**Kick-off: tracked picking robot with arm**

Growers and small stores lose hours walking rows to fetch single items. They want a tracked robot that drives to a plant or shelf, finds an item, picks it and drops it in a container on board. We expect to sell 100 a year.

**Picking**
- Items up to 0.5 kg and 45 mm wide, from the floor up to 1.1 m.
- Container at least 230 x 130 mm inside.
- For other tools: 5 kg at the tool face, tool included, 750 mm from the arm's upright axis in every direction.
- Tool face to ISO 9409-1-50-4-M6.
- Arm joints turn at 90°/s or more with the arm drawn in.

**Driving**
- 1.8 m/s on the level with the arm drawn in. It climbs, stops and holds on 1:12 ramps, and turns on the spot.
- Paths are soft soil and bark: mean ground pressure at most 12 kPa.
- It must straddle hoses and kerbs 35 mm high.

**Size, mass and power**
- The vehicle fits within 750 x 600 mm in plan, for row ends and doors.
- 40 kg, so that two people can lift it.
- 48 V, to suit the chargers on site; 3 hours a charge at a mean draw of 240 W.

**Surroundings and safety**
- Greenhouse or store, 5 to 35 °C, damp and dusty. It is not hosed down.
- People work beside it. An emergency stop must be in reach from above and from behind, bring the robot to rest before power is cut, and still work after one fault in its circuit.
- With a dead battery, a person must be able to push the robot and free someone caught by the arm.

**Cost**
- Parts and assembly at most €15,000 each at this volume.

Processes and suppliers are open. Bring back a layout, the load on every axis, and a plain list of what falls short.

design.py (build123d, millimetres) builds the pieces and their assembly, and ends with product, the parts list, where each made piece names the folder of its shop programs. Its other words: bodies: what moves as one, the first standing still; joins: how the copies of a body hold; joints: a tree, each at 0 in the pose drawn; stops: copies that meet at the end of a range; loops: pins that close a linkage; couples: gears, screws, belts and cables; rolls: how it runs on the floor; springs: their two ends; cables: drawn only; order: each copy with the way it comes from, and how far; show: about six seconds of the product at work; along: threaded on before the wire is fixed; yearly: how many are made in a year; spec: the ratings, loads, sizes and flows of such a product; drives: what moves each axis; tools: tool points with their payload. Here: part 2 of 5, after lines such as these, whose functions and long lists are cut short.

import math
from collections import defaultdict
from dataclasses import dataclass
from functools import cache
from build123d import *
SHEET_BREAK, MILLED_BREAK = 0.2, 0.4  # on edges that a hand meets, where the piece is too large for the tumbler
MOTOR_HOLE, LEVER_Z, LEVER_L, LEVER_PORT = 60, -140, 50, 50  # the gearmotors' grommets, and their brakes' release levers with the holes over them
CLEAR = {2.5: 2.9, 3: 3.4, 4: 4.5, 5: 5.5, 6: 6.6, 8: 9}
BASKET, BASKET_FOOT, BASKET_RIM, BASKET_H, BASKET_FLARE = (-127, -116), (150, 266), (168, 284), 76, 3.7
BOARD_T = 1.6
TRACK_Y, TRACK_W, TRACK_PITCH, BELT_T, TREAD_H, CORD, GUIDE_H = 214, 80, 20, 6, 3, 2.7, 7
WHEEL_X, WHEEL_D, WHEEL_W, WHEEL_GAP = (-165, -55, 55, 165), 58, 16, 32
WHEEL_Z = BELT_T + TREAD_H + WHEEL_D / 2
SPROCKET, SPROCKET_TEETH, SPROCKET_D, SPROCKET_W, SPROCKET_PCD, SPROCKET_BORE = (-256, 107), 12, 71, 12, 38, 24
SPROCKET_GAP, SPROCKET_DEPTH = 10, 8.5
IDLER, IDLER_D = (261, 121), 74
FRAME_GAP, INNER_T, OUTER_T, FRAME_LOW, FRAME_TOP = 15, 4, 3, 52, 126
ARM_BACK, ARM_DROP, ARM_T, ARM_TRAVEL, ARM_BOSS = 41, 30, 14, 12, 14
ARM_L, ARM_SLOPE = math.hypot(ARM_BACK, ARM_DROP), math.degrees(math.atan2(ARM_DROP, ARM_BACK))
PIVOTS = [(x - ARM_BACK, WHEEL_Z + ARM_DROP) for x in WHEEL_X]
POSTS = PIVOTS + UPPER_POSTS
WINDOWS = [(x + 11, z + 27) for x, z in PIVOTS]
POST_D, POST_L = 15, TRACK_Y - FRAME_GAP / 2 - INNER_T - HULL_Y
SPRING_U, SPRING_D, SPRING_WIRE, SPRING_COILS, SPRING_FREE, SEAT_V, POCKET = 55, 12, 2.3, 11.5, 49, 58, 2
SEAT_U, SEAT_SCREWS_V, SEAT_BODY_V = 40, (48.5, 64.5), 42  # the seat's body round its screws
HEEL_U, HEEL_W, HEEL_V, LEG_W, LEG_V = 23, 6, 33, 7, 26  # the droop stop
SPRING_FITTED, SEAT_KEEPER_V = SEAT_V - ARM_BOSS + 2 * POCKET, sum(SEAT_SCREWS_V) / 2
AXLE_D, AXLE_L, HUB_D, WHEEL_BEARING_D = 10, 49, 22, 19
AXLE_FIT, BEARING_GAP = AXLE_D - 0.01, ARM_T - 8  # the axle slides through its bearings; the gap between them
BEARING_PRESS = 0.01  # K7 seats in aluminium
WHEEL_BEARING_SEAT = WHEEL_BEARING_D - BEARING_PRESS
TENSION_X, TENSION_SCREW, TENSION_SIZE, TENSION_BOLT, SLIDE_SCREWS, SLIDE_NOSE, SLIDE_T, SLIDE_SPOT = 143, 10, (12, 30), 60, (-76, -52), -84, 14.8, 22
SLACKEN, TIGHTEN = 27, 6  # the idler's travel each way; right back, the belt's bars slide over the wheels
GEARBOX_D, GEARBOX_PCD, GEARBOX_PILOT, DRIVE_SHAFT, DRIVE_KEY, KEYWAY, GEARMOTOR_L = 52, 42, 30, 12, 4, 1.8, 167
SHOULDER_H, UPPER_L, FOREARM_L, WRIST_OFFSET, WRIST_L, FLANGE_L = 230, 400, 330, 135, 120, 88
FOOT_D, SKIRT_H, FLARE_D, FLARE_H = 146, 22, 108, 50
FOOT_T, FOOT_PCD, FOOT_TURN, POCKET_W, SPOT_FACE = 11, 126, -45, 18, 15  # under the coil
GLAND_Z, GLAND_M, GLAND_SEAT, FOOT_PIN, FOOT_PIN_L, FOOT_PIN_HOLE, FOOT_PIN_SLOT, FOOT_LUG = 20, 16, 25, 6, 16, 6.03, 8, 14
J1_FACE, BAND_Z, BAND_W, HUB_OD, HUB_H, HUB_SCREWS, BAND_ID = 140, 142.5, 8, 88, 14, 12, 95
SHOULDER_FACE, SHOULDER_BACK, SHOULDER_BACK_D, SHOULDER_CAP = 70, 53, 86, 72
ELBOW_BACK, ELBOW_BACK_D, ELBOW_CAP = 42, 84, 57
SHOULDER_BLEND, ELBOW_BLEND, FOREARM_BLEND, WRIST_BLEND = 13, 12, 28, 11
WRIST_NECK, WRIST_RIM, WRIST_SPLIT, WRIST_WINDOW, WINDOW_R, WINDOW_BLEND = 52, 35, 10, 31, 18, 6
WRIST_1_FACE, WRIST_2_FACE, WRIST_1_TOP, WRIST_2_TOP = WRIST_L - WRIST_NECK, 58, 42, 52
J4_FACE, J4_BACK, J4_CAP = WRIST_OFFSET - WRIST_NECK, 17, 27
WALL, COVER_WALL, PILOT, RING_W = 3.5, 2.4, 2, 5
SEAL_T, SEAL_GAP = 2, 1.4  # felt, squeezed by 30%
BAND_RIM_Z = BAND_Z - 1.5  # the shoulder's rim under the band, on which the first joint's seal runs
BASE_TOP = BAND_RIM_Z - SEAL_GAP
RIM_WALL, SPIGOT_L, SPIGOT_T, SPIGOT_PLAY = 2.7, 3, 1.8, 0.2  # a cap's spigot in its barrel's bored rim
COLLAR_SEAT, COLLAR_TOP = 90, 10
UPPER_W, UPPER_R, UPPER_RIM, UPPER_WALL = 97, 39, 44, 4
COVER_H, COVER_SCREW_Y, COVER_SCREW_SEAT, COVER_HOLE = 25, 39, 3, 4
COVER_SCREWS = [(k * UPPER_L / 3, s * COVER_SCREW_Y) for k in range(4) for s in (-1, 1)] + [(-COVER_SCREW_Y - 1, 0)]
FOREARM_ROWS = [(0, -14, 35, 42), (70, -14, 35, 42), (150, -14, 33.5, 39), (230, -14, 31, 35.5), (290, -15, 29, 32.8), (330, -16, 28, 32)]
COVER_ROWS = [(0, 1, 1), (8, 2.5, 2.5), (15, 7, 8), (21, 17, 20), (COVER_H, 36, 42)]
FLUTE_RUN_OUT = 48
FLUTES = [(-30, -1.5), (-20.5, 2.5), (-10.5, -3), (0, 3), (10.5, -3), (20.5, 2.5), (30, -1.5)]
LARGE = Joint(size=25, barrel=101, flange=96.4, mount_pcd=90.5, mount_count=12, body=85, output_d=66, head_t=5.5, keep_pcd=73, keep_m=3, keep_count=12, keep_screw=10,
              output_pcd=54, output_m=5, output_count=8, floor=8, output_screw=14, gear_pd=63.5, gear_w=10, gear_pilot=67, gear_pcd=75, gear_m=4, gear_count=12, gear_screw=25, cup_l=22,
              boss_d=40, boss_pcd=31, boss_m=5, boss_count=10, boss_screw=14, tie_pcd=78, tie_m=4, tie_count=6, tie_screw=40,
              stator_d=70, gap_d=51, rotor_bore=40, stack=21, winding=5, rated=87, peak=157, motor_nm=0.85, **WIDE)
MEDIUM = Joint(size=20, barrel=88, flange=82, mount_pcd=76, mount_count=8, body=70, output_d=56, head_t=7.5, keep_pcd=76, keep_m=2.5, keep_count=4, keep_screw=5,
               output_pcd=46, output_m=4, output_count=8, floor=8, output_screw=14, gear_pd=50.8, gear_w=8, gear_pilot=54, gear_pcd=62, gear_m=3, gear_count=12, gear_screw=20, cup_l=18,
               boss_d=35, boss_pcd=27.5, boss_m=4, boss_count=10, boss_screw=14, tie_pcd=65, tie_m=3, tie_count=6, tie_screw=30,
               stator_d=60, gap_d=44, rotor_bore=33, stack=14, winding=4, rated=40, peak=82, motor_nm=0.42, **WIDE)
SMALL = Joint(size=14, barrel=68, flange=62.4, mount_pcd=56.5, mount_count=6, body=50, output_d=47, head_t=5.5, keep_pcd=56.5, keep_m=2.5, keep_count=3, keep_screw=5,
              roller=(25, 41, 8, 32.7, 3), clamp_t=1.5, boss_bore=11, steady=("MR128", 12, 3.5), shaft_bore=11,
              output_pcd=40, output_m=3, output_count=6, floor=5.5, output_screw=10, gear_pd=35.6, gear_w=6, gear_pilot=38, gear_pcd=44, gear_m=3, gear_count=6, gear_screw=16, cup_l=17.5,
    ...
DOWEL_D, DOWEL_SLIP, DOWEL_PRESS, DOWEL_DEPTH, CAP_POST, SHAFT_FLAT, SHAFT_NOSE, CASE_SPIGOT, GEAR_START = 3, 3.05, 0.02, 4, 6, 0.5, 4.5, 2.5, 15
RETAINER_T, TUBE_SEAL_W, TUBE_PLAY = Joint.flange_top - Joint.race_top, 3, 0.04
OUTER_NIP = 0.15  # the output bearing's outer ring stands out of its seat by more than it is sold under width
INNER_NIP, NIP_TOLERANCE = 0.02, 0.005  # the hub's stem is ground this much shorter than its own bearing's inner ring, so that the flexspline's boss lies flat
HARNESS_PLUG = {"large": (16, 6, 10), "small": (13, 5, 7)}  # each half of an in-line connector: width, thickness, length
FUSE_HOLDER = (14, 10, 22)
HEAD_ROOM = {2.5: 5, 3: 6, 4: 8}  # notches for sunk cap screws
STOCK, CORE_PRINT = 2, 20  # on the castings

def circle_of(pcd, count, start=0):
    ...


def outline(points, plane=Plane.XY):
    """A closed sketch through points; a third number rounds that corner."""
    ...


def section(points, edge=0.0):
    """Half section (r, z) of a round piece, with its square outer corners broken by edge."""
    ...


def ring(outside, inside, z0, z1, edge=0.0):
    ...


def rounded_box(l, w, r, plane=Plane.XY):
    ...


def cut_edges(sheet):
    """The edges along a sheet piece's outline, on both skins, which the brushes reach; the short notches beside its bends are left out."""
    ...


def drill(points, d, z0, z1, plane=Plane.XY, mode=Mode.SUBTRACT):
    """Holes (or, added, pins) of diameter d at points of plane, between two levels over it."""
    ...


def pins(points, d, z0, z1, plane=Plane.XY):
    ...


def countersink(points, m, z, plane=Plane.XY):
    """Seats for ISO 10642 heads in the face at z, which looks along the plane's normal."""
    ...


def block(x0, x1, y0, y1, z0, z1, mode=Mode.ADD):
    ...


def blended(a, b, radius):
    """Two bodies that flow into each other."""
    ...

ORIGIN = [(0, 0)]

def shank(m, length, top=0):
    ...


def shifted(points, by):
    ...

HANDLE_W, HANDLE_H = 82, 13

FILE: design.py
@cache
def make_basket():
    (l, w), (top_l, top_w), wall = BASKET_FOOT, BASKET_RIM, 1.8
    rows, pitch = [14 + 15.5 * k for k in range(4)], 13.7
    with BuildPart() as basket:
        extrude(rounded_box(l, w, 7), BASKET_H, taper=-BASKET_FLARE)
        extrude(rounded_box(*BASKET_RIM, 13, Plane.XY.offset(BASKET_H)), -5)
        with Locations(*[(sx * (l / 2 + 4), sy * (w / 2 - 6), BASKET_H - 14) for sx in (-1, 1) for sy in (-1, 1)]):  # lugs that keep stacked baskets apart
            Box(7, 6, 19)
        extrude(rounded_box(l - 2 * wall, w - 2 * wall, 5.5, Plane.XY.offset(wall)), BASKET_H, taper=-BASKET_FLARE, mode=Mode.SUBTRACT)
        drill([((k - 4.5) * pitch, z) for k in range(10) for z in rows if z < 40 or abs(k - 4.5) > 3], 9, -top_w, top_w, Plane.XZ)
        drill([((k - 8.5) * pitch, z) for k in range(18) for z in rows], 9, -top_l, top_l, Plane.YZ)
        extrude(outline([(-HANDLE_W / 2, BASKET_H), (-HANDLE_W / 2, 41, 9), (HANDLE_W / 2, 41, 9), (HANDLE_W / 2, BASKET_H)], Plane.XZ), top_w, both=True, mode=Mode.SUBTRACT)
    return basket.part


@cache
def make_basket_handle():
    with BuildPart() as handle:
        extrude(outline([(-4, -HANDLE_H), (4, -HANDLE_H), (4, 0, 2), (-4, 0, 2)], Plane.YZ), HANDLE_W / 2, both=True)
    return handle.part


# ---------------------------------------------------------------- running gear; flat pieces are drawn in x and height, with z = 0 on the track's middle, or on its own middle for a side plate
def on_arm(u, v):
    """A point given along and square to the swing arm, from its pivot."""
    return tuple(Vector(u, v).rotate(Axis.Z, -ARM_SLOPE))[:2]


SEAT_SCREWS = [p for pivot in PIVOTS for p in shifted([on_arm(SEAT_U, v) for v in SEAT_SCREWS_V], pivot)]
SEAT_KEEPERS = [p for pivot in PIVOTS for p in shifted([on_arm(SEAT_U, SEAT_KEEPER_V)], pivot)]
TENSION_SCREWS = [(TENSION_X, IDLER[1] + s * TENSION_SCREW) for s in (-1, 1)]
TAIL_TOP = IDLER[1] + 17
SPROCKET_SCREWS = circle_of(SPROCKET_PCD, 6, 10)
MOTOR_SCREWS = shifted(circle_of(GEARBOX_PCD, 4, 45), SPROCKET)


def frame_sketch(front, top):
    """A side plate: its own front end and top edge, a notch for each axle and a window over each pivot."""
    tail = IDLER[0] - 12
    with BuildSketch() as plate:
        add(outline(front + [(PIVOTS[0][0] - 12, FRAME_LOW, 10), (WHEEL_X[-1], FRAME_LOW), (WHEEL_X[-1] + 24, 72), (tail, 100, 4), (tail, TAIL_TOP, 2)] + top))
        with Locations(*[(x + 1, FRAME_LOW) for x in WHEEL_X]):
            Circle(24, mode=Mode.SUBTRACT)
        with Locations((IDLER[0] - SLACKEN / 2, IDLER[1])):
            SlotCenterToCenter(SLACKEN, 23, mode=Mode.SUBTRACT)
        with Locations(*WINDOWS):
            SlotOverall(26, 8, rotation=45, mode=Mode.SUBTRACT)
    return plate.sketch


@cache
def make_outer_plate(brushed=True):
    """The notch in its top lets two spanners at the tensioner's bolt and nut; the idler's slide is clamped through the slot."""
    a, b, low = TENSION_X - 39, TENSION_X - 5, IDLER[1] - 12
    with BuildPart() as plate:
        with BuildSketch():
            add(frame_sketch([(SPROCKET[0] + 37, FRAME_TOP, 5), (SPROCKET[0] + 37, 75)], [(b, TAIL_TOP, 4), (b, low, 3), (a, low, 3), (a, FRAME_TOP, 4)]))
            with Locations((IDLER[0] + (sum(SLIDE_SCREWS) + TIGHTEN - SLACKEN) / 2, IDLER[1])):
                SlotCenterToCenter(SLIDE_SCREWS[1] - SLIDE_SCREWS[0] + SLACKEN + TIGHTEN, CLEAR[5], mode=Mode.SUBTRACT)
        extrude(amount=OUTER_T / 2, both=True)
        drill(POSTS, CLEAR[5], -OUTER_T, OUTER_T)
        drill(SEAT_SCREWS, CLEAR[4], -OUTER_T, OUTER_T)
        if brushed:
            chamfer(cut_edges(plate.part), SHEET_BREAK)
    return plate.part


@cache
def make_inner_plate(hand):
    """hand is 1 on the left and -1 on the right: the motor's screws are countersunk from outside."""
    with BuildPart() as plate:
        extrude(frame_sketch([(SPROCKET[0], FRAME_TOP), (SPROCKET[0], SPROCKET[1] - 20)], [(TENSION_X - 9, TAIL_TOP, 4), (TENSION_X - 14, FRAME_TOP)]), INNER_T / 2, both=True)
        pins([SPROCKET], GEARBOX_D + 3, -INNER_T / 2, INNER_T / 2)
        drill([SPROCKET], GEARBOX_PILOT + 0.2, -INNER_T, INNER_T)
        drill(POSTS, AXLE_D + 0.2, -INNER_T, INNER_T)
        drill(SEAT_SCREWS, 4, -INNER_T, INNER_T)
        drill(SEAT_KEEPERS + TENSION_SCREWS + MOTOR_SCREWS, CLEAR[4], -INNER_T, INNER_T)
        countersink([(x, hand * y) for x, y in MOTOR_SCREWS], 4, INNER_T / 2, Plane(origin=(0, 0, 0), x_dir=(1, 0, 0), z_dir=(0, 0, hand)))
    return plate.part


@cache
def make_post():
    """Stands the side frame off the hull; its pin is a swing arm's pivot."""
    pin, end = (AXLE_D - 0.04) / 2, POST_L + INNER_T + FRAME_GAP
    with BuildPart() as post:
        revolve(section([(0, 0), (POST_D / 2, 0), (POST_D / 2, POST_L), (pin, POST_L), (pin, end), (0, end)], 0.5), Axis.Z)
        drill(ORIGIN, 6, 0, 14)
        drill(ORIGIN, 5, end - 10, end)
    return post.part


@cache
def make_swing_arm():
    """The heel on its back meets the spring seat's leg, so that the spring stays pressed when the wheel hangs free."""
    with BuildPart() as arm:
        nose = ARM_L + ARM_BOSS
        extrude(outline([(-9, 8, 7.5), (-9, -8, 7.5), (nose, -15.4, 12), (nose, ARM_BOSS, 4), (HEEL_U, ARM_BOSS, 3.2), (HEEL_U, HEEL_V, 1),
                         (HEEL_U - HEEL_W, HEEL_V, 3), (HEEL_U - HEEL_W - 3, 10, 3.2)]), ARM_T / 2, both=True)
        drill(ORIGIN, AXLE_D + 2, -ARM_T, ARM_T)
        drill([(ARM_L, 0)], WHEEL_BEARING_SEAT, -ARM_T, ARM_T)
        drill([(SPRING_U, 0)], SPRING_D + 0.5, -ARM_BOSS, POCKET - ARM_BOSS, Plane.XZ)
    return arm.part


@cache
def make_spring_seat():
    """Its finger is the swing arm's bump stop, and its leg the droop stop."""
    a, b, u, flank, end, top = SEAT_U - 3.5, SEAT_U, SEAT_U - 7.5, SEAT_U + 4.5, SPRING_U + 8, SEAT_SCREWS_V[1] + 6
    stop = lambda x: ARM_BOSS / math.cos(math.radians(ARM_TRAVEL)) + x * math.tan(math.radians(ARM_TRAVEL))
    with BuildPart() as seat:
        extrude(outline([(HEEL_U, LEG_V, 1), (HEEL_U + LEG_W, LEG_V, 2), (HEEL_U + LEG_W, SEAT_BODY_V, 3.2), (a, SEAT_BODY_V, 3.2), (a, stop(a)), (b, stop(b)),
                         (flank, SEAT_BODY_V + 2, 5), (flank, SEAT_V, 3.2), (end, SEAT_V, 1), (end, SEAT_V + 6, 3), (flank, top, 5), (u, top, 4),
                         (HEEL_U, SEAT_BODY_V + 4, 5)]), FRAME_GAP / 2, both=True)
        drill([(SEAT_U, v) for v in SEAT_SCREWS_V], CLEAR[4], -FRAME_GAP, FRAME_GAP)
        drill([(SEAT_U, SEAT_KEEPER_V)], 4, -FRAME_GAP, FRAME_GAP)
        drill([(SPRING_U, 0)], SPRING_D + 0.5, -SEAT_V - POCKET, -SEAT_V, Plane.XZ)
    return seat.part


@cache
def make_spring():
    with BuildPart() as spring:
        revolve(ring(SPRING_D, SPRING_D - 2 * SPRING_WIRE, 0, SPRING_FITTED), Axis.Z)
    return spring.part


@cache
def make_axle():
    with BuildPart() as axle:
        revolve(ring(AXLE_FIT, 0, -AXLE_L / 2, AXLE_L / 2, 0.5), Axis.Z)
        for s in (-1, 1):
            drill(ORIGIN, 5, s * (AXLE_L / 2 - 10), s * AXLE_L / 2)
    return axle.part


@cache
def make_bearing_spacer():
    with BuildPart() as spacer:
        revolve(ring(12.6, AXLE_D + 0.1, -BEARING_GAP / 2, BEARING_GAP / 2, 0.2), Axis.Z)
    return spacer.part


HUB_FLOOR = AXLE_L / 2 + 0.5
HUB_WEB = HUB_FLOOR + 3


@cache
def make_wheel_hub():
    """Two of them clamp the bearings' inner rings and their spacer; the wheel is pressed over a knurl."""
    nose, inner, outer, bore = ARM_T / 2 + 1, WHEEL_GAP / 2, WHEEL_GAP / 2 + WHEEL_W, (AXLE_D + 0.05) / 2
    with BuildPart() as hub:
        revolve(section([(bore, nose), (6.3, nose), (6.3, inner), (HUB_D / 2 + 0.04, inner), (HUB_D / 2 + 0.04, outer - 1.5), (12, outer - 1.5), (12, outer), (7.5, outer),
                         (7.5, HUB_WEB), (CLEAR[5] / 2, HUB_WEB, 0), (CLEAR[5] / 2, HUB_FLOOR, 0), (bore, HUB_FLOOR)], 0.4), Axis.Z)
    return hub.part


@cache
def make_wheel(d):
    """A road wheel or an idler; two stand side by side on each axle."""
    inner, outer = WHEEL_GAP / 2, WHEEL_GAP / 2 + WHEEL_W
    with BuildPart() as wheel:
        revolve(section([(HUB_D / 2, inner), (d / 2, inner), (d / 2, outer), (12.2, outer), (12.2, outer - 1.5), (HUB_D / 2, outer - 1.5)], 0.6), Axis.Z)
    return wheel.part


@cache
def make_idler_slide():
    """The tension bolt pushes on its nose, and two screws clamp it to the outer plate."""
    with BuildPart() as slide:
        with BuildSketch():
            add(outline([(0, ARM_BOSS), (SLIDE_NOSE, 8, 2), (SLIDE_NOSE, -8, 2), (0, -ARM_BOSS)]))
            Circle(ARM_BOSS)
        extrude(amount=SLIDE_T / 2, both=True)
        drill(ORIGIN, WHEEL_BEARING_SEAT, -SLIDE_T, SLIDE_T)
        for s in (-1, 1):
            drill(ORIGIN, SLIDE_SPOT, s * ARM_T / 2, s * SLIDE_T / 2)
        drill([(x, 0) for x in SLIDE_SCREWS], 5, -SLIDE_T, SLIDE_T)
    return slide.part


@cache
def make_tension_block():
    with BuildPart() as stay:
        Box(*TENSION_SIZE, FRAME_GAP)
        drill([(0, s * TENSION_SCREW) for s in (-1, 1)], 4, -FRAME_GAP, FRAME_GAP)
        drill(ORIGIN, 6, -TENSION_SIZE[0] / 2, TENSION_SIZE[0] / 2, Plane.YZ)
    return stay.part


@cache
def make_sprocket():
    """Its gaps have straight flanks, so that the belt's bars pull square on them and aren't cammed out."""
    with BuildPart() as sprocket:
        with BuildSketch() as teeth:
            Circle(SPROCKET_D / 2)
            with PolarLocations(SPROCKET_D / 2, SPROCKET_TEETH):
                RectangleRounded(2 * SPROCKET_DEPTH, SPROCKET_GAP, 3, mode=Mode.SUBTRACT)
            fillet([v for v in teeth.vertices() if abs(math.hypot(v.X, v.Y) - SPROCKET_D / 2) < 0.01], 1)
        extrude(amount=SPROCKET_W / 2, both=True)
        drill(ORIGIN, SPROCKET_BORE, -SPROCKET_W, SPROCKET_W)
        drill(SPROCKET_SCREWS, 4, -SPROCKET_W, SPROCKET_W)
    return sprocket.part


SPROCKET_FACE, SHAFT_END = SPROCKET_W / 2 + 12, 17


@cache
def make_sprocket_hub():
    w = SPROCKET_W / 2
    with BuildPart() as hub:
        revolve(section([(DRIVE_SHAFT / 2 + 0.01, -w), (SPROCKET_BORE / 2 - 0.02, -w), (SPROCKET_BORE / 2 - 0.02, w), (25, w), (25, SPROCKET_FACE), (DRIVE_SHAFT / 2 + 0.01, SPROCKET_FACE)], 0.5), Axis.Z)
        block(0, DRIVE_SHAFT / 2 + KEYWAY, -DRIVE_KEY / 2, DRIVE_KEY / 2, -w, SPROCKET_FACE, Mode.SUBTRACT)  # keyway to DIN 6885
        drill(SPROCKET_SCREWS, CLEAR[4], w, SPROCKET_FACE)
    return hub.part


MOTOR_FACE = -FRAME_GAP / 2 - INNER_T
LEVER_SEAT = Pos(0, 24, MOTOR_FACE + LEVER_Z) * Rot(-90, 0, 0)
LEVER_PORTS = [(SPROCKET[0], s * (TRACK_Y + MOTOR_FACE + LEVER_Z)) for s in (-1, 1)]  # in the nose cover, straight over the levers

@cache
def make_gearmotor_case():
    """Gear, motor, spring-applied brake and encoder in a row."""
    z, brake = MOTOR_FACE, MOTOR_FACE - GEARMOTOR_L + 16
    with BuildPart() as case:
        revolve(section([(7.6, z + 3), (GEARBOX_PILOT / 2, z + 3), (GEARBOX_PILOT / 2, z), (GEARBOX_D / 2, z), (GEARBOX_D / 2, z - 46), (28.5, z - 46), (28.5, z - 126),
                         (24, z - 126), (24, brake), (22, brake), (22, z - GEARMOTOR_L), (0, z - GEARMOTOR_L), (0, z - 20), (7.6, z - 20)], 0.8), Axis.Z)
        drill(circle_of(GEARBOX_PCD, 4, 45), 4, z - 10, z)
        drill(ORIGIN, 5, -8, 0, Plane(LEVER_SEAT))
    return case.part


@cache
def make_release_lever():
    """Screws into the gearmotor's brake. Thrown over, it latches and holds the brake open, so that the robot can be pushed; drawn as it stands in use"""
    with BuildPart() as lever:
        revolve(section([(0, LEVER_L), (6, LEVER_L, 4), (6, LEVER_L - 16, 2), (3.5, LEVER_L - 16), (3.5, 0), *shank(5, 6)]), Axis.Z)
    return lever.part


@cache
def make_gearmotor_shaft():
    with BuildPart() as shaft:
        revolve(section([(0, MOTOR_FACE - 19.9), (7.5, MOTOR_FACE - 19.9), (7.5, -SPROCKET_W / 2), (DRIVE_SHAFT / 2, -SPROCKET_W / 2), (DRIVE_SHAFT / 2, SHAFT_END), (0, SHAFT_END)], 0.4), Axis.Z)
        block(0, DRIVE_SHAFT / 2 + 1.5, -DRIVE_KEY / 2, DRIVE_KEY / 2, -3, SHAFT_END - 2)
        drill(ORIGIN, 4, SHAFT_END - 11, SHAFT_END)
    return shaft.part


def track_line(out):
    """The track's run round sprocket, road wheels and idler, out from its inner face."""
    wheels = [(Vector(*SPROCKET), SPROCKET_D / 2), (Vector(WHEEL_X[0], WHEEL_Z), WHEEL_D / 2), (Vector(WHEEL_X[-1], WHEEL_Z), WHEEL_D / 2), (Vector(*IDLER), IDLER_D / 2)]
    normals = [(b - a).normalized().rotate(Axis.Z, -math.degrees(math.acos((r - s) / (b - a).length))) for (a, r), (b, s) in zip(wheels, wheels[1:] + wheels[:1])]
    edges = []
    for k, (centre, r) in enumerate(wheels):
        (ahead, s), before, after = wheels[(k + 1) % 4], normals[k - 1], normals[k]
        edges.append(Edge.make_three_point_arc(*[centre + n.normalized() * (r + out) for n in (before, before + after, after)]))
        edges.append(Edge.make_line(centre + after * (r + out), ahead + after * (s + out)))
    return edges


def track_lugs():
    """A place for each link on the cord line: x along the run, y inward."""
    edges = track_line(CORD)
    length = sum(e.length for e in edges)
    count, lugs = round(length / TRACK_PITCH), []
    for k in range(count):
        s, i = 2 + k * length / count, 0
        while s > edges[i].length:
            s, i = s - edges[i].length, i + 1
        way = edges[i] % (s / edges[i].length)
        lugs.append(Pos(edges[i] @ (s / edges[i].length)) * Rot(0, 0, math.degrees(math.atan2(way.Y, way.X))))
    return lugs


def lug(foot, tip, y0, y1, z0, z1):
    return Solid.extrude(outline([(-foot / 2, y0), (foot / 2, y0), (tip / 2, y1), (-tip / 2, y1)], Plane.XY.offset(z0)).face(), (0, 0, z1 - z0))


@cache
def make_track():
    """Corded rubber belt with tread bars outside; inside, edge teeth and drive bars, whose ends guide it between the wheels."""
    edge, root, links = TRACK_W / 2, CORD - 1, track_lugs()
    drive = lug(8, 4, root, CORD + GUIDE_H, 1 - WHEEL_GAP / 2, WHEEL_GAP / 2 - 1)
    teeth = [lug(14, 10, root, CORD + 5, z, z + 5.5) for z in (0.5 - edge, edge - 6)]
    tread = outline([(-5.5, CORD - BELT_T + 1.5), (5.5, CORD - BELT_T + 1.5), (4.5, CORD - BELT_T - TREAD_H), (-4.5, CORD - BELT_T - TREAD_H)]).face()
    belt = Face(Wire(track_line(BELT_T)), [Wire(track_line(0))]).fuse(*[at * tread for at in links]).face()
    return Part([Solid.extrude(Pos(0, 0, -edge) * belt, (0, 0, TRACK_W)).fuse(*[at * piece for at in links for piece in [drive] + teeth]).solid()])


# ---------------------------------------------------------------- joint cores
# One dowel clocks a core in its housing and one its output in the link; on the bench the encoder's zero is set from these two, so a core can be changed without teaching again.
def mount_holes(j): return circle_of(j.mount_pcd, j.mount_count, 180 / j.mount_count)
def output_holes(j): return circle_of(j.output_pcd, j.output_count, 180 / j.output_count)
def boss_holes(j): return circle_of(j.boss_pcd, j.boss_count)
def gear_holes(j): return circle_of(j.gear_pcd, j.gear_count, GEAR_START)
def spigot_gaps(j): return j.gear_pcd - 2 * HEAD_ROOM[j.gear_m]
def tie_holes(j): return circle_of(j.tie_pcd, j.tie_count, j.tie_start)
def brake_holes(j): return circle_of(j.brake_pcd, 3)
def post_holes(j): return circle_of(2 * j.post_r, j.post_count, j.post_start)
def dowel_hole(j): return [(-j.output_pcd / 2, 0)]
def clock_hole(j): return [(j.mount_pcd / 2, 0)]
def lead_hole(j): return [(-j.lead_r, 0)]
def keep_holes(j): return circle_of(j.keep_pcd, j.keep_count, 360 / j.mount_count)
def keep_thread(j): return j.keep_screw - RETAINER_T + 1
def boss_thread(j): return j.boss_screw - j.boss_t - j.clamp_t + 1
def gear_thread(j): return j.gear_head_z + j.gear_screw + 1.5


@cache
def make_output_bearing(roller, outer):
    """One ring of the crossed roller bearing; the V is the rollers' track."""
    bore, outside, width, circle, roll = roller
    s, back, half = (1 if outer else -1), (outside if outer else bore) / 2, 0.707 * roll
    r = circle / 2 + s * 0.25
    with BuildPart() as race:
        revolve(section([(r, 0, 0), (back, 0), (back, width), (r, width, 0), (r, width / 2 + half), (r + s * half, width / 2, 0), (r, width / 2 - half)], 0.05 * width), Axis.Z)
    return race.part


def abutments(j):
    """Diameters of the shoulders on the output bearing's inner and outer ring."""
    bore, outside, _, circle, _ = j.roller
    return round((bore + circle) / 2), round(0.6 * outside + 0.4 * circle)


@cache
def make_output_hub(j):
    """Its stem carries the output bearing and its spigot centres the flexspline, whose screws clamp the bearing through the plate."""
    head, stem, shoulder, spigot, end = j.output_d / 2, j.roller[0] / 2 - 0.005, abutments(j)[0] / 2, j.boss_bore / 2 - 0.01, j.boss_z - 2.5
    with BuildPart() as hub:
        revolve(section([(j.tube[1] / 2, 0), (head, 0), (head, -j.head_t), (shoulder, -j.head_t), (shoulder, j.race_top), (stem, j.race_top), (stem, j.race_end + INNER_NIP),
                         (spigot, j.race_end + INNER_NIP), (spigot, end), (j.tube[0] / 2, end), (j.tube[0] / 2, -2), (j.tube[1] / 2, -2, 0)], 0.4), Axis.Z)
        drill(output_holes(j), j.output_m, j.race_top, 0)
        drill(dowel_hole(j), DOWEL_D - DOWEL_PRESS, j.race_top, 0)
        drill(boss_holes(j), j.boss_m, j.race_end, j.race_end + boss_thread(j))
    return hub.part


@cache
def make_clamp_plate(j):
    with BuildPart() as plate:
        revolve(ring(abutments(j)[0], j.boss_bore + 0.3, 0, j.clamp_t), Axis.Z)
        drill(boss_holes(j), CLEAR[j.boss_m], 0, j.clamp_t)
    return plate.part


@cache
def make_gear_housing(j):
    """Holds the output bearing and the circular spline on one axis; its flange is the core's pilot in the barrel."""
    top, seat, shoulder, pilot = j.race_top - OUTER_NIP, j.roller[1] / 2 + 0.01, abutments(j)[1] / 2, j.gear_pilot / 2
    ledge = j.race_end - (4 if pilot > shoulder else 1)
    with BuildPart() as housing:
        revolve(section([(seat, top), (seat, j.race_end), (shoulder, j.race_end, 0), (shoulder, ledge, 0), (pilot, ledge, 0), (pilot, j.gear_z), (j.body / 2, j.gear_z),
                         (j.body / 2, j.seat), (j.flange / 2 - 0.02, j.seat), (j.flange / 2 - 0.02, top)], 0.4), Axis.Z)
        drill(mount_holes(j), CLEAR[3], j.seat, top)
        drill(clock_hole(j), DOWEL_SLIP, j.seat, top)
        drill(keep_holes(j), j.keep_m, j.race_top - keep_thread(j), top)
        drill(gear_holes(j), j.gear_m, j.gear_z, gear_thread(j))
    return housing.part


@cache
def make_retainer(j):
    """Clamps the output bearing's outer ring; the screws that hold the core in its barrel pass through it too."""
    with BuildPart() as retainer:
        revolve(ring(j.flange - 0.4, abutments(j)[1], 0, RETAINER_T), Axis.Z)
        drill(mount_holes(j) + clock_hole(j), CLEAR[3], 0, RETAINER_T)
        drill(keep_holes(j), CLEAR[j.keep_m], 0, RETAINER_T)
    return retainer.part


@cache
def make_flexspline(j):
    r, floor, end = j.gear_pd / 2, j.boss_z - j.boss_t, j.case_z + 2
    with BuildPart() as cup:
        revolve(section([(j.boss_bore / 2, j.boss_z), (j.boss_d / 2 - 0.01, j.boss_z), (j.boss_d / 2 - 0.01, floor + 0.7), (r - 0.5, floor + 0.7), (r - 0.5, j.gear_z), (r, j.gear_z),
                         (r, end), (r - 1.1, end), (r - 1.1, floor), (j.boss_bore / 2, floor)]), Axis.Z)
        drill(boss_holes(j), CLEAR[j.boss_m], floor, j.boss_z)
    return cup.part


@cache
def make_circular_spline(j):
    r, pilot = j.gear_pd / 2 + 0.1, j.gear_pilot / 2
    with BuildPart() as gear:
        revolve(section([(r, j.gear_z + 1.5), (pilot - 0.01, j.gear_z + 1.5), (pilot - 0.01, j.gear_z), (j.body / 2, j.gear_z), (j.body / 2, j.case_z),
                         (pilot, j.case_z), (pilot, j.case_z + 1.7), (r, j.case_z + 1.7)]), Axis.Z)
        drill(gear_holes(j), CLEAR[j.gear_m], j.case_z, j.gear_z)
    return gear.part


@cache
def make_wave_generator(j):
    r, bore = j.gear_pd / 2 - 1.15, j.bearing[1] / 2 - 0.5
    with BuildPart() as cam:
        revolve(section([(bore, j.cam_z), (bore + 3.5, j.cam_z), (bore + 3.5, j.gear_z), (r, j.gear_z), (r, j.case_z + 2.2), (bore, j.case_z + 2.2)]), Axis.Z)
        block(bore - SHAFT_FLAT + 0.02, bore + 0.5, -4.5, 4.5, j.case_z + 2.2, j.cam_z)  # D-bore
    return cam.part


@cache
def make_circlip(j):
    """DIN 471, sprung into its groove."""
    thick, groove, lug = j.circlip
    r, lugs = groove / 2, [(s * lug, -groove / 2 - 0.3 * lug) for s in (-1, 1)]
    with BuildPart() as clip:
        with BuildSketch():
            with Locations((0, 0.12 * lug)):
                Circle(r + 0.5 * lug)
            with Locations((0, -r)):
                Rectangle(3 * lug, 2 * lug)
            Circle(r + lug, mode=Mode.INTERSECT)
            Circle(r, mode=Mode.SUBTRACT)
            Rectangle(lug, r + 2 * lug, align=(Align.CENTER, Align.MAX), mode=Mode.SUBTRACT)
        extrude(amount=thick)
        drill(lugs, 0.45 * lug, 0, thick)
    return clip.part


def head_notches(points, m, z0, z1):
    """Room for cap screws' heads, milled in from the rim."""
    with BuildPart() as notches:
        with BuildSketch(Plane.XY.offset(z0)):
            with Locations(*[Pos(x, y) * Rot(0, 0, math.degrees(math.atan2(y, x))) * Pos(8, 0) for x, y in points]):
                SlotCenterToCenter(16, HEAD_ROOM[m])
        extrude(amount=z1 - z0)
    return notches.part.solids()


@cache
def make_front_flange(j):
    """Clamps the circular spline, and holds the seal and the rotor's fixed bearing; the motor case is centred on its spigot."""
    pilot, seat, seal, spigot, end = j.gear_pilot / 2 - 0.01, (j.bearing[2] - BEARING_PRESS) / 2, j.seal[0] / 2, j.stator_d / 2, j.split_z - CASE_SPIGOT
    with BuildPart() as flange:
        revolve(section([(seal, j.case_z + 1.5), (pilot, j.case_z + 1.5), (pilot, j.case_z), (j.body / 2, j.case_z), (j.body / 2, j.split_z), (spigot, j.split_z), (spigot, end),
                         (spigot - 1.8, end), (spigot - 1.8, j.split_z), (seat, j.split_z), (seat, j.front_z), (seal, j.front_z)], 0.3), Axis.Z)
        add(head_notches(circle_of(spigot_gaps(j), j.gear_count, GEAR_START), j.gear_m, end, j.split_z), mode=Mode.SUBTRACT)
        add(head_notches(gear_holes(j), j.gear_m, j.split_z, j.gear_head_z), mode=Mode.SUBTRACT)
        drill(gear_holes(j), CLEAR[j.gear_m], j.gear_head_z, j.case_z)
        drill(tie_holes(j), j.tie_m, j.split_z, j.case_z)
    return flange.part


LEAD_HOLE = 4.2


@cache
def make_motor_case(j):
    """A cup: the stator is glued into its bore, and its floor holds the rear bearing and carries brake, encoder and board."""
    stator, seat, past = j.stator_d / 2 + 0.025, j.bearing[2] / 2 + 0.012, j.stack_z - j.stack
    with BuildPart() as case:
        revolve(section([(stator, j.split_z), (j.body / 2, j.split_z), (j.body / 2, j.rear_z), (seat - 2, j.rear_z), (seat - 2, j.rear_z + 1), (seat, j.rear_z + 1), (seat, j.case_end),
                         (stator - 1.5, j.case_end), (stator - 1.5, past), (stator, past)], 0.3), Axis.Z)
        add(head_notches(tie_holes(j), j.tie_m, j.rear_z, j.tie_head_z), mode=Mode.SUBTRACT)
        drill(tie_holes(j), CLEAR[j.tie_m], j.tie_head_z, j.split_z)
        drill(post_holes(j) + brake_holes(j), j.post_m, j.rear_z, j.case_end + 1.1)
        drill(lead_hole(j), LEAD_HOLE, j.rear_z, j.case_end)
    return case.part


@cache
def make_stator(j):
    with BuildPart() as stack:
        revolve(ring(j.stator_d, j.gap_d, j.stack_z - j.stack, j.stack_z), Axis.Z)
    return stack.part


@cache
def make_end_winding(j):
    with BuildPart() as winding:
        revolve(ring(j.stator_d - 4.5, j.gap_d + 1, 0, j.winding, 0.8), Axis.Z)
    return winding.part


@cache
def make_rotor(j):
    with BuildPart() as rotor:
        revolve(ring(j.gap_d - 1.2, j.rotor_bore, j.stack_z - j.stack, j.stack_z), Axis.Z)
    return rotor.part


def shaft_end(j):
    return j.reader_z + 0.7


def shaft_flats(j):
    """For the wave generator and the brake's hub: distance from the axis, shoulder and open end."""
    r = j.bearing[1] / 2 - SHAFT_FLAT
    return [(r - 0.5, j.case_z + 2.2, j.cam_z + SHAFT_NOSE), (r, j.rear_z + 1.5, shaft_end(j))]


def circlip_groove(j):
    """Diameter and both levels."""
    return j.circlip[1], j.cam_z, j.cam_z + j.circlip[0] + 0.1


@cache
def make_rotor_shaft(j):
    """The wave generator lies between a shoulder and a circlip. The cable tube's seal sits in its nose, and the tube's bearing in its tail."""
    journal, collar, seat = j.bearing[1] / 2 + 0.005, j.bearing[4] / 2 - 0.2, j.rotor_bore / 2 - 0.015
    nose, past, bore, seal, steady = j.cam_z + SHAFT_NOSE, j.stack_z - j.stack, j.shaft_bore / 2, j.steady[1] / 2, (j.steady[1] - BEARING_PRESS) / 2
    inside = [(steady, shaft_end(j)), (steady, shaft_end(j) + j.steady[2]), (bore, shaft_end(j) + j.steady[2], 0), (bore, nose - TUBE_SEAL_W, 0), (seal, nose - TUBE_SEAL_W), (seal, nose)]
    with BuildPart() as shaft:
        revolve(section([(journal - 0.495, nose), (journal - 0.495, j.case_z + 2.2), (journal, j.case_z + 2.2), (journal, j.split_z), (collar, j.split_z),
                         (collar, j.stack_z + 2), (seat + 1.5, j.stack_z + 2), (seat + 1.5, j.stack_z), (seat, j.stack_z), (seat, past), (collar, past), (collar, j.back_z),
                         (journal, j.back_z), (journal, shaft_end(j)), *inside], 0.3), Axis.Z)
        revolve(ring(j.bearing[1], *circlip_groove(j)), Axis.Z, mode=Mode.SUBTRACT)
        for x, z0, z1 in shaft_flats(j):
            block(x, x + 5, -10, 10, z0, z1, Mode.SUBTRACT)
    return shaft.part


def tube_step(j):
    """The shoulder that sets the air gap of the output's encoder ring."""
    return j.reader_z - BOARD_T - 0.5


@cache
def make_cable_tube(j):
    (outside, inside, step), end = (d / 2 for d in j.tube), tube_step(j) - 1.9
    with BuildPart() as tube:
        revolve(section([(inside, -2), (outside - TUBE_PLAY / 2, -2), (outside - TUBE_PLAY / 2, tube_step(j), 0), (step, tube_step(j)), (step, end), (inside, end)], 0.2), Axis.Z)
    return tube.part


@cache
def make_brake_body(j):
    hub, disc, z = j.bearing[1] / 2 + 2.3, j.brake_pcd / 2 - 2.2, j.rear_z
    with BuildPart() as brake:
        revolve(section([(hub, z), (j.brake_d / 2, z), (j.brake_d / 2, z - j.brake_h), (hub, z - j.brake_h), (hub, z - 3.7), (disc, z - 3.7), (disc, z - 1.5), (hub, z - 1.5)]), Axis.Z)
        drill(brake_holes(j), CLEAR[j.post_m], z - j.brake_h, z)
        drill([(-j.lead_r - 0.8, 0)], 5.6, z - j.brake_h, z)
    return brake.part


@cache
def make_brake_disc(j):
    """A sliding fit, bonded; the flat carries the torque."""
    bore, disc, z = j.bearing[1] / 2 + 0.02, j.brake_pcd / 2 - 2.6, j.rear_z
    with BuildPart() as brake:
        revolve(section([(bore, z + 1.5), (bore + 1.3, z + 1.5), (bore + 1.3, z), (bore + 2, z), (bore + 2, z - 1.6), (disc, z - 1.6), (disc, z - 3.6), (bore + 2, z - 3.6),
                         (bore + 2, z - j.brake_h - 0.7), (bore, z - j.brake_h - 0.7)]), Axis.Z)
        block(bore - SHAFT_FLAT, bore + 0.3, -3.7, 3.7, z - j.brake_h - 0.7, z + 1.5)  # D-bore
    return brake.part


@cache
def make_encoder_reader(j):
    """Reads the rotor's ring on one face and the output's ring on the other."""
    with BuildPart() as reader:
        revolve(ring(j.brake_d, j.tube[0] + 1.5, j.reader_z - BOARD_T, j.reader_z), Axis.Z)
        pins(brake_holes(j), j.post_m + 2.2, j.reader_z, j.rear_z - j.brake_h)
        drill(brake_holes(j), CLEAR[j.post_m], j.reader_z - BOARD_T, j.rear_z - j.brake_h)
        drill([(-j.lead_r - 0.8, 0)], 5.6, j.reader_z - BOARD_T, j.reader_z)
    return reader.part


@cache
def make_encoder_ring(j, bore, high):
    with BuildPart() as magnet:
        revolve(ring(j.brake_pcd - j.post_m - 4, bore, 0, high), Axis.Z)
    return magnet.part


def board_hole(j):
    return max(j.tube[1], 8)


BOARD_NOTCH = 10


@cache
def make_driver_board(j):
    """Parts side up; the leads come up through the notch and the harness goes down through the middle."""
    with BuildPart() as board:
        with BuildSketch():
            Circle(j.board_d / 2)
            Circle(board_hole(j) / 2, mode=Mode.SUBTRACT)
            with Locations((-j.board_d / 2, 0)):
                RectangleRounded(j.board_d - 2 * j.lead_r + 8, BOARD_NOTCH, 2, mode=Mode.SUBTRACT)
        extrude(amount=BOARD_T)
        drill(post_holes(j), j.post_m + 0.2, 0, BOARD_T)
    return board.part


@cache
def make_board_guard(j):
    """Keeps the harness off the edge of the board's middle hole."""
    r = board_hole(j) / 2 - 0.03
    with BuildPart() as guard:
        revolve(section([(r - 0.6, 0), (r, 0), (r, BOARD_T), (r + 0.6, BOARD_T), (r + 0.6, BOARD_T + 0.8), (r - 0.6, BOARD_T + 0.8, 0.6)]), Axis.Z)
    return guard.part


@cache
def make_seam_seal(j):
    with BuildPart() as seal:
        revolve(ring(j.barrel, j.flange, 0, SEAL_T), Axis.Z)
    return seal.part


@cache
def make_harness_connector(size):
    """Plug and socket, latched together at z = 0."""
    w, t, l = HARNESS_PLUG[size]
    with BuildPart() as connector:
        extrude(rounded_box(t - 0.8, w - 0.8, 0.6), -l)
        extrude(rounded_box(t, w, 1), l)
        block(t / 2 - 0.4, t / 2 + 1, -2, 2, 2 - l, 3)
    return connector.part


@cache
def make_fuse_holder():
    w, t, l = FUSE_HOLDER
    with BuildPart() as holder:
        extrude(rounded_box(t, w, 2), l / 2, both=True)
    return holder.part


# ---------------------------------------------------------------- the arm's castings: a skin, less its rooms. With stock, they are the casting before machining.
LIP = -PILOT - SEAL_GAP


def mouth(j, lip, stock):
    """Inside of a barrel, in its core's frame: the seat for the core's flange, and the ring that its screws go into."""
    seat, bore, past = j.flange / 2 - stock, j.body / 2 + 0.3 - stock, lip + CORE_PRINT
    lead_in = [(seat, past)] if stock else [(seat + 0.5, past), (seat + 0.5, lip), (seat, lip - 0.5)]
    return [(0, past), *lead_in, (seat, j.seat + stock, stock), (bore, j.seat + stock), (bore, j.ring_end), (j.barrel / 2 - WALL, j.ring_end, 2)]


def round_body(points, at=Location()):
    with BuildPart() as body:
        revolve(section(points), Axis.Z)
    return at * body.part


def output_seat(j, at):
    """Pilot recess, screw seat, screw holes and dowel hole in a link that is bolted to an output."""
    plane, r = Plane(at), j.output_d / 2 + 0.01
    add(round_body([(0, 0), (r, 0), (r, 0.4 - PILOT), (r + 0.4, -PILOT), (0, -PILOT)], at), mode=Mode.SUBTRACT)
    drill(ORIGIN, screw_seat(j), j.floor, j.floor + STOCK + 0.5, plane)
    drill(output_holes(j), CLEAR[j.output_m], 0, j.floor, plane)
    drill(dowel_hole(j), DOWEL_SLIP, 0, j.floor, plane)


def core_holes(j, at):
    """The tapped ring and the dowel hole in a barrel."""
    drill(mount_holes(j), 3, j.ring_end, j.seat, Plane(at))
    drill(clock_hole(j), DOWEL_D - DOWEL_PRESS, j.seat - DOWEL_DEPTH, j.seat, Plane(at))


def rim_bore(d, end, at):
    """The seat for a cap's spigot in the end of a barrel, which is d across there."""
    drill(ORIGIN, d - 2 * RIM_WALL, end, end + SPIGOT_L + 1, Plane(at))


def screw_seat(j):
    return j.output_pcd + 2 * j.output_m + 2


GLAND_FACE, FOOT_BOLTS, FOOT_PINS = FOOT_D / 2 + 0.5, circle_of(FOOT_PCD, 4, 45), circle_of(FOOT_PCD, 2)
J1_CORE = Pos(0, 0, J1_FACE) * Rot(0, 0, -90)


def flare(wall):
    """The base's side from its foot upward."""
    return [(FOOT_D / 2 - 0.5 - wall, SKIRT_H - 0.3 * wall, 16 - wall), (FLARE_D / 2 - wall, FLARE_H - 0.3 * wall, 30 + wall), (LARGE.barrel / 2 + 1.2 - wall, 80)]


def bolt_pockets(width, z, draft):
    """Round-ended slots from each of the foot's bolts outward."""
    with BuildPart() as pockets:
        with BuildSketch(Plane.XY.offset(z)):
            with PolarLocations(FOOT_PCD / 2 + 10, 4, 45):
                SlotCenterToCenter(20, width)
        extrude(amount=72 - z, taper=-draft)
    return pockets.part


@cache
def base_skin(stock=0):
    r, top = LARGE.barrel / 2, BASE_TOP + stock
    with BuildPart() as skin:
        revolve(section([(0, -stock), (FOOT_D / 2 + 0.02 * stock, -stock), *flare(0), (r - 0.02 * stock, top), (0, top)]), Axis.Z)
        extrude(rounded_box(GLAND_SEAT + 5, 18, 3, Plane((0, GLAND_FACE - 6.9, -stock))), GLAND_Z + 15 + stock, taper=1.2)
        add(bolt_pockets(POCKET_W, FOOT_T + 1.5, 1.5), mode=Mode.SUBTRACT)
    return skin.part


def base_rooms(stock=0):
    r, wall = FOOT_D / 2 - WALL - 0.5, WALL + 0.5
    inside = [(p[0], p[1] + J1_FACE, *p[2:]) for p in mouth(LARGE, BASE_TOP - J1_FACE, stock)]
    if stock:  # the seat is cast full, so that risers on the lip feed the tapped ring
        inside = [inside[0], (inside[-2][0], inside[0][1]), *inside[-2:]]
    with BuildPart() as room:
        revolve(section([*inside, *flare(wall)[::-1], (r, 0), (r, -CORE_PRINT), (0, -CORE_PRINT)]), Axis.Z)
        add(bolt_pockets(POCKET_W + 2 * wall, -stock, 0), mode=Mode.SUBTRACT)
        with BuildSketch(Plane.XY.offset(-stock)):  # lugs for the locating pins
            with PolarLocations(FOOT_PCD / 2 + 10, 2):
                SlotCenterToCenter(20, FOOT_LUG)
        extrude(amount=FOOT_T + stock, mode=Mode.SUBTRACT)
    return [room.part]


@cache
def make_base():
    with BuildPart() as base:
        add(base_skin())
        add(base_rooms(), mode=Mode.SUBTRACT)
        core_holes(LARGE, J1_CORE)
        drill(FOOT_BOLTS, CLEAR[8], 0, FOOT_T)
        drill(FOOT_BOLTS, SPOT_FACE, FOOT_T, FOOT_T + 2)
        drill(FOOT_PINS[:1], FOOT_PIN_HOLE, 0, FOOT_T)
        with BuildSketch():  # the second pin only clocks it
            with Locations(FOOT_PINS[1]):
                SlotOverall(FOOT_PIN_SLOT, FOOT_PIN_HOLE)
        extrude(amount=FOOT_T, mode=Mode.SUBTRACT)
        drill([(0, GLAND_Z)], GLAND_M, -GLAND_FACE, -55, Plane.XZ)
        drill([(0, GLAND_Z)], GLAND_SEAT, -GLAND_FACE - 4, -GLAND_FACE, Plane.XZ)
    return base.part


RADIAL_Z = BAND_Z + BAND_W / 2
RADIAL = [Plane(Rot(0, 0, 360 * (k + 0.5) / HUB_SCREWS) * Rot(0, 90, 0)) for k in range(HUB_SCREWS)]


@cache
def make_base_hub():
    """On the first joint's output."""
    j, r = LARGE, HUB_OD / 2 - 0.02
    with BuildPart() as hub:
        revolve(section([(HARNESS_HOLE / 2, 0), (j.output_d / 2 + 0.01, 0), (j.output_d / 2 + 0.01, -PILOT), (r, -PILOT), (r, HUB_H - PILOT), (r - 10, HUB_H - PILOT), (r - 10, j.floor),
                         (HARNESS_HOLE / 2, j.floor)], 0.5), Axis.Z)
        drill(output_holes(j), CLEAR[j.output_m], 0, j.floor)
        drill(dowel_hole(j), DOWEL_SLIP, 0, j.floor)
        for plane in RADIAL:
            drill([(J1_FACE - RADIAL_Z, 0)], 3, r - 8, r + 1, plane)
    return hub.part


@cache
def make_base_band():
    """Cut small, so that it grips its groove and is rolled aside to reach the screws under it."""
    with BuildPart() as band:
        revolve(ring(LARGE.barrel, BAND_ID - 1.5, 0, BAND_W), Axis.Z)
    return band.part


J2_CORE = Pos(0, -SHOULDER_FACE, SHOULDER_H) * Rot(90, 0, 0) * Rot(0, 0, 90)
SOCKET_Z, SOCKET_TOP = J1_FACE - PILOT, J1_FACE - PILOT + HUB_H
SHOULDER_KNEE, ELBOW_KNEE = -SHOULDER_FACE - 20, -SHOULDER_FACE


def barrel(r, z0, z1, at):
    return round_body([(0, z0), (r, z0), (r, z1), (0, z1)], at)


def waist(r, knee, end_r, end, top=LIP):
    """Outline of a barrel that narrows from knee to its end, and runs on past it."""
    past = end - CORE_PRINT
    return [(r, top), (r, knee, 60), (r + (end_r - r) * (past - knee) / (end - knee), past), (0, past)]


@cache
def shoulder_skin(stock=0):
    r, end = LARGE.barrel / 2, -SHOULDER_FACE - SHOULDER_BACK
    with BuildPart() as skin:
        add(blended(round_body([(0, LIP + stock), *waist(r, SHOULDER_KNEE, SHOULDER_BACK_D / 2, end, LIP + stock)], J2_CORE),
                    round_body([(0, SOCKET_Z - stock), (r, SOCKET_Z - stock), (r, SOCKET_TOP + 8), (r - 3, SHOULDER_H), (0, SHOULDER_H)]), SHOULDER_BLEND))
        add(barrel(2 * r, end - stock, end - 60, J2_CORE), mode=Mode.SUBTRACT)
    return skin.part


def shoulder_rooms(stock=0):
    j, r, end, low = LARGE, LARGE.barrel / 2 - WALL, -SHOULDER_FACE - SHOULDER_BACK, SOCKET_Z - CORE_PRINT
    socket = [(HUB_OD / 2 - stock, low)] if stock else [(HUB_OD / 2 + 0.5, low), (HUB_OD / 2 + 0.5, SOCKET_Z), (HUB_OD / 2, SOCKET_Z + 0.5)]
    return [round_body([*mouth(j, LIP, stock), *waist(r, SHOULDER_KNEE, SHOULDER_BACK_D / 2 - WALL, end)[1:]], J2_CORE),
            round_body([(0, low), *socket, (HUB_OD / 2 - stock, SOCKET_TOP - stock), (HUB_OD / 2 - 3, SOCKET_TOP - stock), (HUB_OD / 2 - 3, SOCKET_TOP + 3), (r - 0.3, SOCKET_TOP + 12),
                        (r - 3, SHOULDER_H - 10), (0, SHOULDER_H - 10)])]


@cache
def make_shoulder():
    with BuildPart() as shoulder:
        add(shoulder_skin())
        for room in shoulder_rooms():
            add(room, mode=Mode.SUBTRACT)
        for levels in ((SOCKET_Z, BAND_RIM_Z), (BAND_Z, BAND_Z + BAND_W)):
            revolve(ring(LARGE.barrel + 2, BAND_ID, *levels), Axis.Z, mode=Mode.SUBTRACT)
        rim_bore(SHOULDER_BACK_D, -SHOULDER_FACE - SHOULDER_BACK, J2_CORE)
        core_holes(LARGE, J2_CORE)
        with Locations(*[plane * Pos(-RADIAL_Z, 0, BAND_ID / 2) for plane in RADIAL]):
            CounterSinkHole(CLEAR[3] / 2, 3.36, 5, 90)
    return shoulder.part


# The upper arm and its cover are drawn along x from the shoulder, with z = 0 on the joints' output faces and +z toward the cover.
UPPER_ENDS = [(LARGE, Location()), (MEDIUM, Pos(UPPER_L, 0, 0))]
BOSS_R, HARNESS_HOLE = 4.2, 24
COVER_GATE, GATE_RELIEF = (UPPER_L / 2, UPPER_W / 2 - 2), 0.6  # room for the mark that the gate leaves under the cover's rim
UPPER_BACK, UPPER_ROWS = 12, [(0, 11), (2, 7), (6, 3.5), (13, 1)]  # its rounded back: height and inset


def upper_outline(z, inset, end_inset=None):
    end_inset = inset if end_inset is None else end_inset
    return rounded_box(UPPER_L + UPPER_W - 2 * end_inset, UPPER_W - 2 * inset, (UPPER_W / 2 - inset) * 2 * UPPER_R / UPPER_W, Plane((UPPER_L / 2, 0, z)))


def upper_arm_shape(back, scale, wall, top):
    """The box's outside, or by wall its inside; top: its last heights and insets."""
    rows = [(back + scale * z, inset + max(0, wall - 0.5)) for z, inset in UPPER_ROWS] + top
    with BuildPart() as shape:
        loft([upper_outline(*row) for row in rows], ruled=True)
    return shape.part


def screw_bosses(d, z0, z1, taper):
    """A boss at each of the cover's screws, drawn on into the wall beside it."""
    with BuildPart() as bosses:
        with BuildSketch(Plane.XY.offset(z0)):
            for x, y in COVER_SCREWS:
                with Locations((x, y + math.copysign(5, y)) if y else (x - 5, 0)):
                    SlotCenterToCenter(10, d, rotation=90 if y else 0)
        extrude(amount=z1 - z0, taper=taper)
    return bosses.part


def upper_arm_skin(stock=0):
    rim = [(UPPER_RIM, 0), (UPPER_RIM + stock, -0.02 * stock)] if stock else [(UPPER_RIM - MILLED_BREAK, 0), (UPPER_RIM, MILLED_BREAK)]
    with BuildPart() as skin:
        add(upper_arm_shape(UPPER_BACK, 1, 0, rim))
        for (j, at), r in zip(UPPER_ENDS, (UPPER_W / 2 - 1.6, MEDIUM.barrel / 2)):
            add(round_body([(0, -PILOT - stock), (r - 0.3, -PILOT - stock), (r + 0.6, UPPER_RIM - 8), (0, UPPER_RIM - 8)], at))
    return skin.part


def upper_arm_rooms(stock=0):
    """A closed box, for the twist that the first joint puts into it."""
    floor, ceiling = UPPER_BACK + UPPER_WALL + 0.5, UPPER_RIM - WALL
    with BuildPart() as room:
        add(upper_arm_shape(floor, 0.8, UPPER_WALL, [(ceiling - 2.5, UPPER_WALL), (ceiling - 0.7, UPPER_WALL + 0.7), (ceiling, UPPER_WALL + 2.5)]))
        for j, at in UPPER_ENDS:
            r = screw_seat(j) / 2 + 3
            add(round_body([(0, j.floor + STOCK), (r, j.floor + STOCK, 2.5), (r + 0.6, floor + 1), (0, floor + 1)], at))
            add(round_body([(0, ceiling - 1), (r - 2, ceiling - 1), (r - 2, UPPER_RIM + STOCK), (r - 2.5, UPPER_RIM + CORE_PRINT), (0, UPPER_RIM + CORE_PRINT)], at))
        add(screw_bosses(2 * BOSS_R, UPPER_RIM + stock, floor - 1, -1.3), mode=Mode.SUBTRACT)
    return [room.part]


@cache
def make_upper_arm():
    with BuildPart() as arm:
        add(upper_arm_skin())
        add(upper_arm_rooms(), mode=Mode.SUBTRACT)
        for j, at in UPPER_ENDS:
            output_seat(j, at)
            drill(ORIGIN, HARNESS_HOLE, 0, j.floor, Plane(at))
        revolve(ring(UPPER_W + 2, COLLAR_SEAT, -PILOT, COLLAR_TOP), Axis.Z, mode=Mode.SUBTRACT)
        drill(COVER_SCREWS, 3, UPPER_RIM - 9, UPPER_RIM)
        drill([COVER_GATE], 18, UPPER_RIM - GATE_RELIEF, UPPER_RIM)
    return arm.part


@cache
def make_shoulder_collar():
    """Carries the shoulder's barrel on into the narrower upper arm, and gives the seal its face."""
    r, bore = LARGE.barrel / 2, COLLAR_SEAT / 2 + 0.1
    with BuildPart() as collar:
        revolve(section([(bore, -PILOT), (r, -PILOT), (r, 2, 12), (bore + 2.4, COLLAR_TOP), (bore, COLLAR_TOP)]), Axis.Z)
    return collar.part

def crown(y):
    """Height of the long cover at y across it."""
    line = [(UPPER_W / 2 - inset, z) for z, inset, _ in COVER_ROWS] + [(0, COVER_H)]
    return next(z0 + (z1 - z0) * (abs(y) - y0) / (y1 - y0) for (y0, z0), (y1, z1) in zip(line, line[1:]) if abs(y) >= y1)


def flute(y, wave):
    """A shallow waving groove that runs out at both ends of the cover."""
    stations, cutter = 9, 11
    with BuildPart() as groove:
        for k in range(stations):
            t = k / (stations - 1)
            across = y + wave * math.cos(2 * math.pi * t)
            depth = min(1.5, 7 * math.sin(math.pi * t) - 1.6)
            out = Vector(crown(across - 4) - crown(across + 4), 8).normalized() * (cutter - depth)
            with BuildSketch(Plane.YZ.offset(t * (UPPER_L + 2 * FLUTE_RUN_OUT) - FLUTE_RUN_OUT)):
                with Locations((across + out.X, crown(across) + out.Y)):
                    Ellipse(cutter + 0.01, cutter, rotation=90)
        loft()
    return groove.part


@cache
def long_cover_blank():
    """As the two halves of its mould form it, before the pins for the screws."""
    with BuildPart() as hollow:
        loft([upper_outline(z * (COVER_H - 3.4) / COVER_H, a + 3 - z / 12, b + 3 - z / 12) for z, a, b in COVER_ROWS])
        add(screw_bosses(10, 0, COVER_H, -1), mode=Mode.SUBTRACT)
    with BuildPart() as cover:
        loft([upper_outline(*row) for row in COVER_ROWS])
        add(hollow.part, mode=Mode.SUBTRACT)
        for y, wave in FLUTES:
            add(flute(y, wave), mode=Mode.SUBTRACT)
        with Locations(*[(x, y, COVER_SCREW_SEAT) for x, y in COVER_SCREWS]):
            Cone(3.25, 3.55, COVER_H - COVER_SCREW_SEAT, align=(Align.CENTER, Align.CENTER, Align.MIN), mode=Mode.SUBTRACT)
    return cover.part


@cache
def make_long_cover():
    with BuildPart() as cover:
        add(long_cover_blank())
        drill(COVER_SCREWS, COVER_HOLE, 0, COVER_SCREW_SEAT)
    return cover.part


J3_CORE = Pos(0, -SHOULDER_FACE, 0) * Rot(90, 0, 0) * Rot(0, 0, -90)
J4_CORE = Pos(0, -J4_FACE, FOREARM_L) * Rot(90, 0, 0) * Rot(0, 0, 90)
ELBOW_END, J4_END = -SHOULDER_FACE - ELBOW_BACK, -J4_FACE - J4_BACK


def forearm_tube(wall):
    with BuildPart() as tube:
        for z, y, across, high in FOREARM_ROWS:
            with BuildSketch(Plane((0, y, z))):
                Ellipse(high - wall, across - wall)
        loft()
    return tube.part


@cache
def forearm_skin(stock=0):
    with BuildPart() as skin:
        elbow = round_body([(0, LIP + stock), *waist(MEDIUM.barrel / 2, ELBOW_KNEE, ELBOW_BACK_D / 2, ELBOW_END, LIP + stock)], J3_CORE)
        add(blended(blended(forearm_tube(0), elbow, ELBOW_BLEND), barrel(SMALL.barrel / 2, LIP + stock, J4_END - 40, J4_CORE), FOREARM_BLEND))
        add([barrel(70, end - stock, end - 60, at) for end, at in ((ELBOW_END, J3_CORE), (J4_END, J4_CORE))], mode=Mode.SUBTRACT)
    return skin.part


def forearm_rooms(stock=0):
    past = J4_END - CORE_PRINT
    return [forearm_tube(WALL), round_body([*mouth(MEDIUM, LIP, stock), *waist(MEDIUM.barrel / 2 - WALL, ELBOW_KNEE, ELBOW_BACK_D / 2 - WALL, ELBOW_END)[1:]], J3_CORE),
            round_body([*mouth(SMALL, LIP, stock), (SMALL.barrel / 2 - WALL, past), (0, past)], J4_CORE)]


@cache
def make_forearm():
    with BuildPart() as forearm:
        add(forearm_skin())
        for room in forearm_rooms():
            add(room, mode=Mode.SUBTRACT)
        for j, at, d, end in ((MEDIUM, J3_CORE, ELBOW_BACK_D, ELBOW_END), (SMALL, J4_CORE, SMALL.barrel, J4_END)):
            core_holes(j, at)
            rim_bore(d, end, at)
    return forearm.part


# A wrist is drawn with its barrel along z and its output up; its neck points to -x, and its cover wraps the +x side and the lower end.
NECK_SEAT = Pos(-WRIST_NECK, 0, 0) * Rot(0, 90, 0)


def wrist_lip(face):
    return LIP if face == WRIST_1_FACE else LIP - RING_W


def wrist_window(less=0.0, blend=False):
    """The side opening that the wrist's cover fills, seen along y; as milled, it blends into the rim."""
    x, z, rim = WRIST_SPLIT + less, WRIST_WINDOW - less, -WRIST_RIM - less
    foot = [(0, -60), (0, rim), (x, rim, WINDOW_BLEND + less)] if blend else [(x, -60)]
    return outline([*foot, (x, z, WINDOW_R - less), (45, z), (45, -60)], Plane.XZ)


@cache
def wrist_skin(face, stock=0):
    r = SMALL.barrel / 2
    with BuildPart() as skin:
        add(blended(barrel(r, -2 * r, face + wrist_lip(face) + stock, Location()),
                    round_body([(0, -PILOT - stock), (r, -PILOT - stock), (r - 0.8, WRIST_NECK), (0, WRIST_NECK)], NECK_SEAT), WRIST_BLEND))
        split(bisect_by=Plane.XY.offset(-WRIST_RIM - stock))
    return skin.part


def wrist_rooms(face, stock=0):
    r, past, floor = SMALL.barrel / 2 - WALL, -face - WRIST_RIM - CORE_PRINT, SMALL.floor + STOCK
    with BuildPart() as window:
        extrude(wrist_window(stock, not stock), r + 10, both=True)
    return [round_body([*mouth(SMALL, wrist_lip(face), stock), (r, past), (0, past)], Pos(0, 0, face)),
            round_body([(0, -CORE_PRINT), (9, -CORE_PRINT), (9, floor), (r - 1, floor, 3), (r - 1.6, WRIST_NECK), (0, WRIST_NECK)], NECK_SEAT), window.part]


@cache
def make_wrist(face):
    with BuildPart() as wrist:
        add(wrist_skin(face))
        for room in wrist_rooms(face):
            add(room, mode=Mode.SUBTRACT)
        core_holes(SMALL, Pos(0, 0, face))
        rim_bore(SMALL.barrel, -WRIST_RIM, Location())
        output_seat(SMALL, NECK_SEAT)
    return wrist.part


def cap_seat(j):
    """Where a cap's bosses stand on the core's upper standoffs."""
    return j.board_z - BOARD_T - CAP_POST


CAP_FLOOR = 2


def cap_corner(rim, top):
    return min(8, rim - top - 1.5)
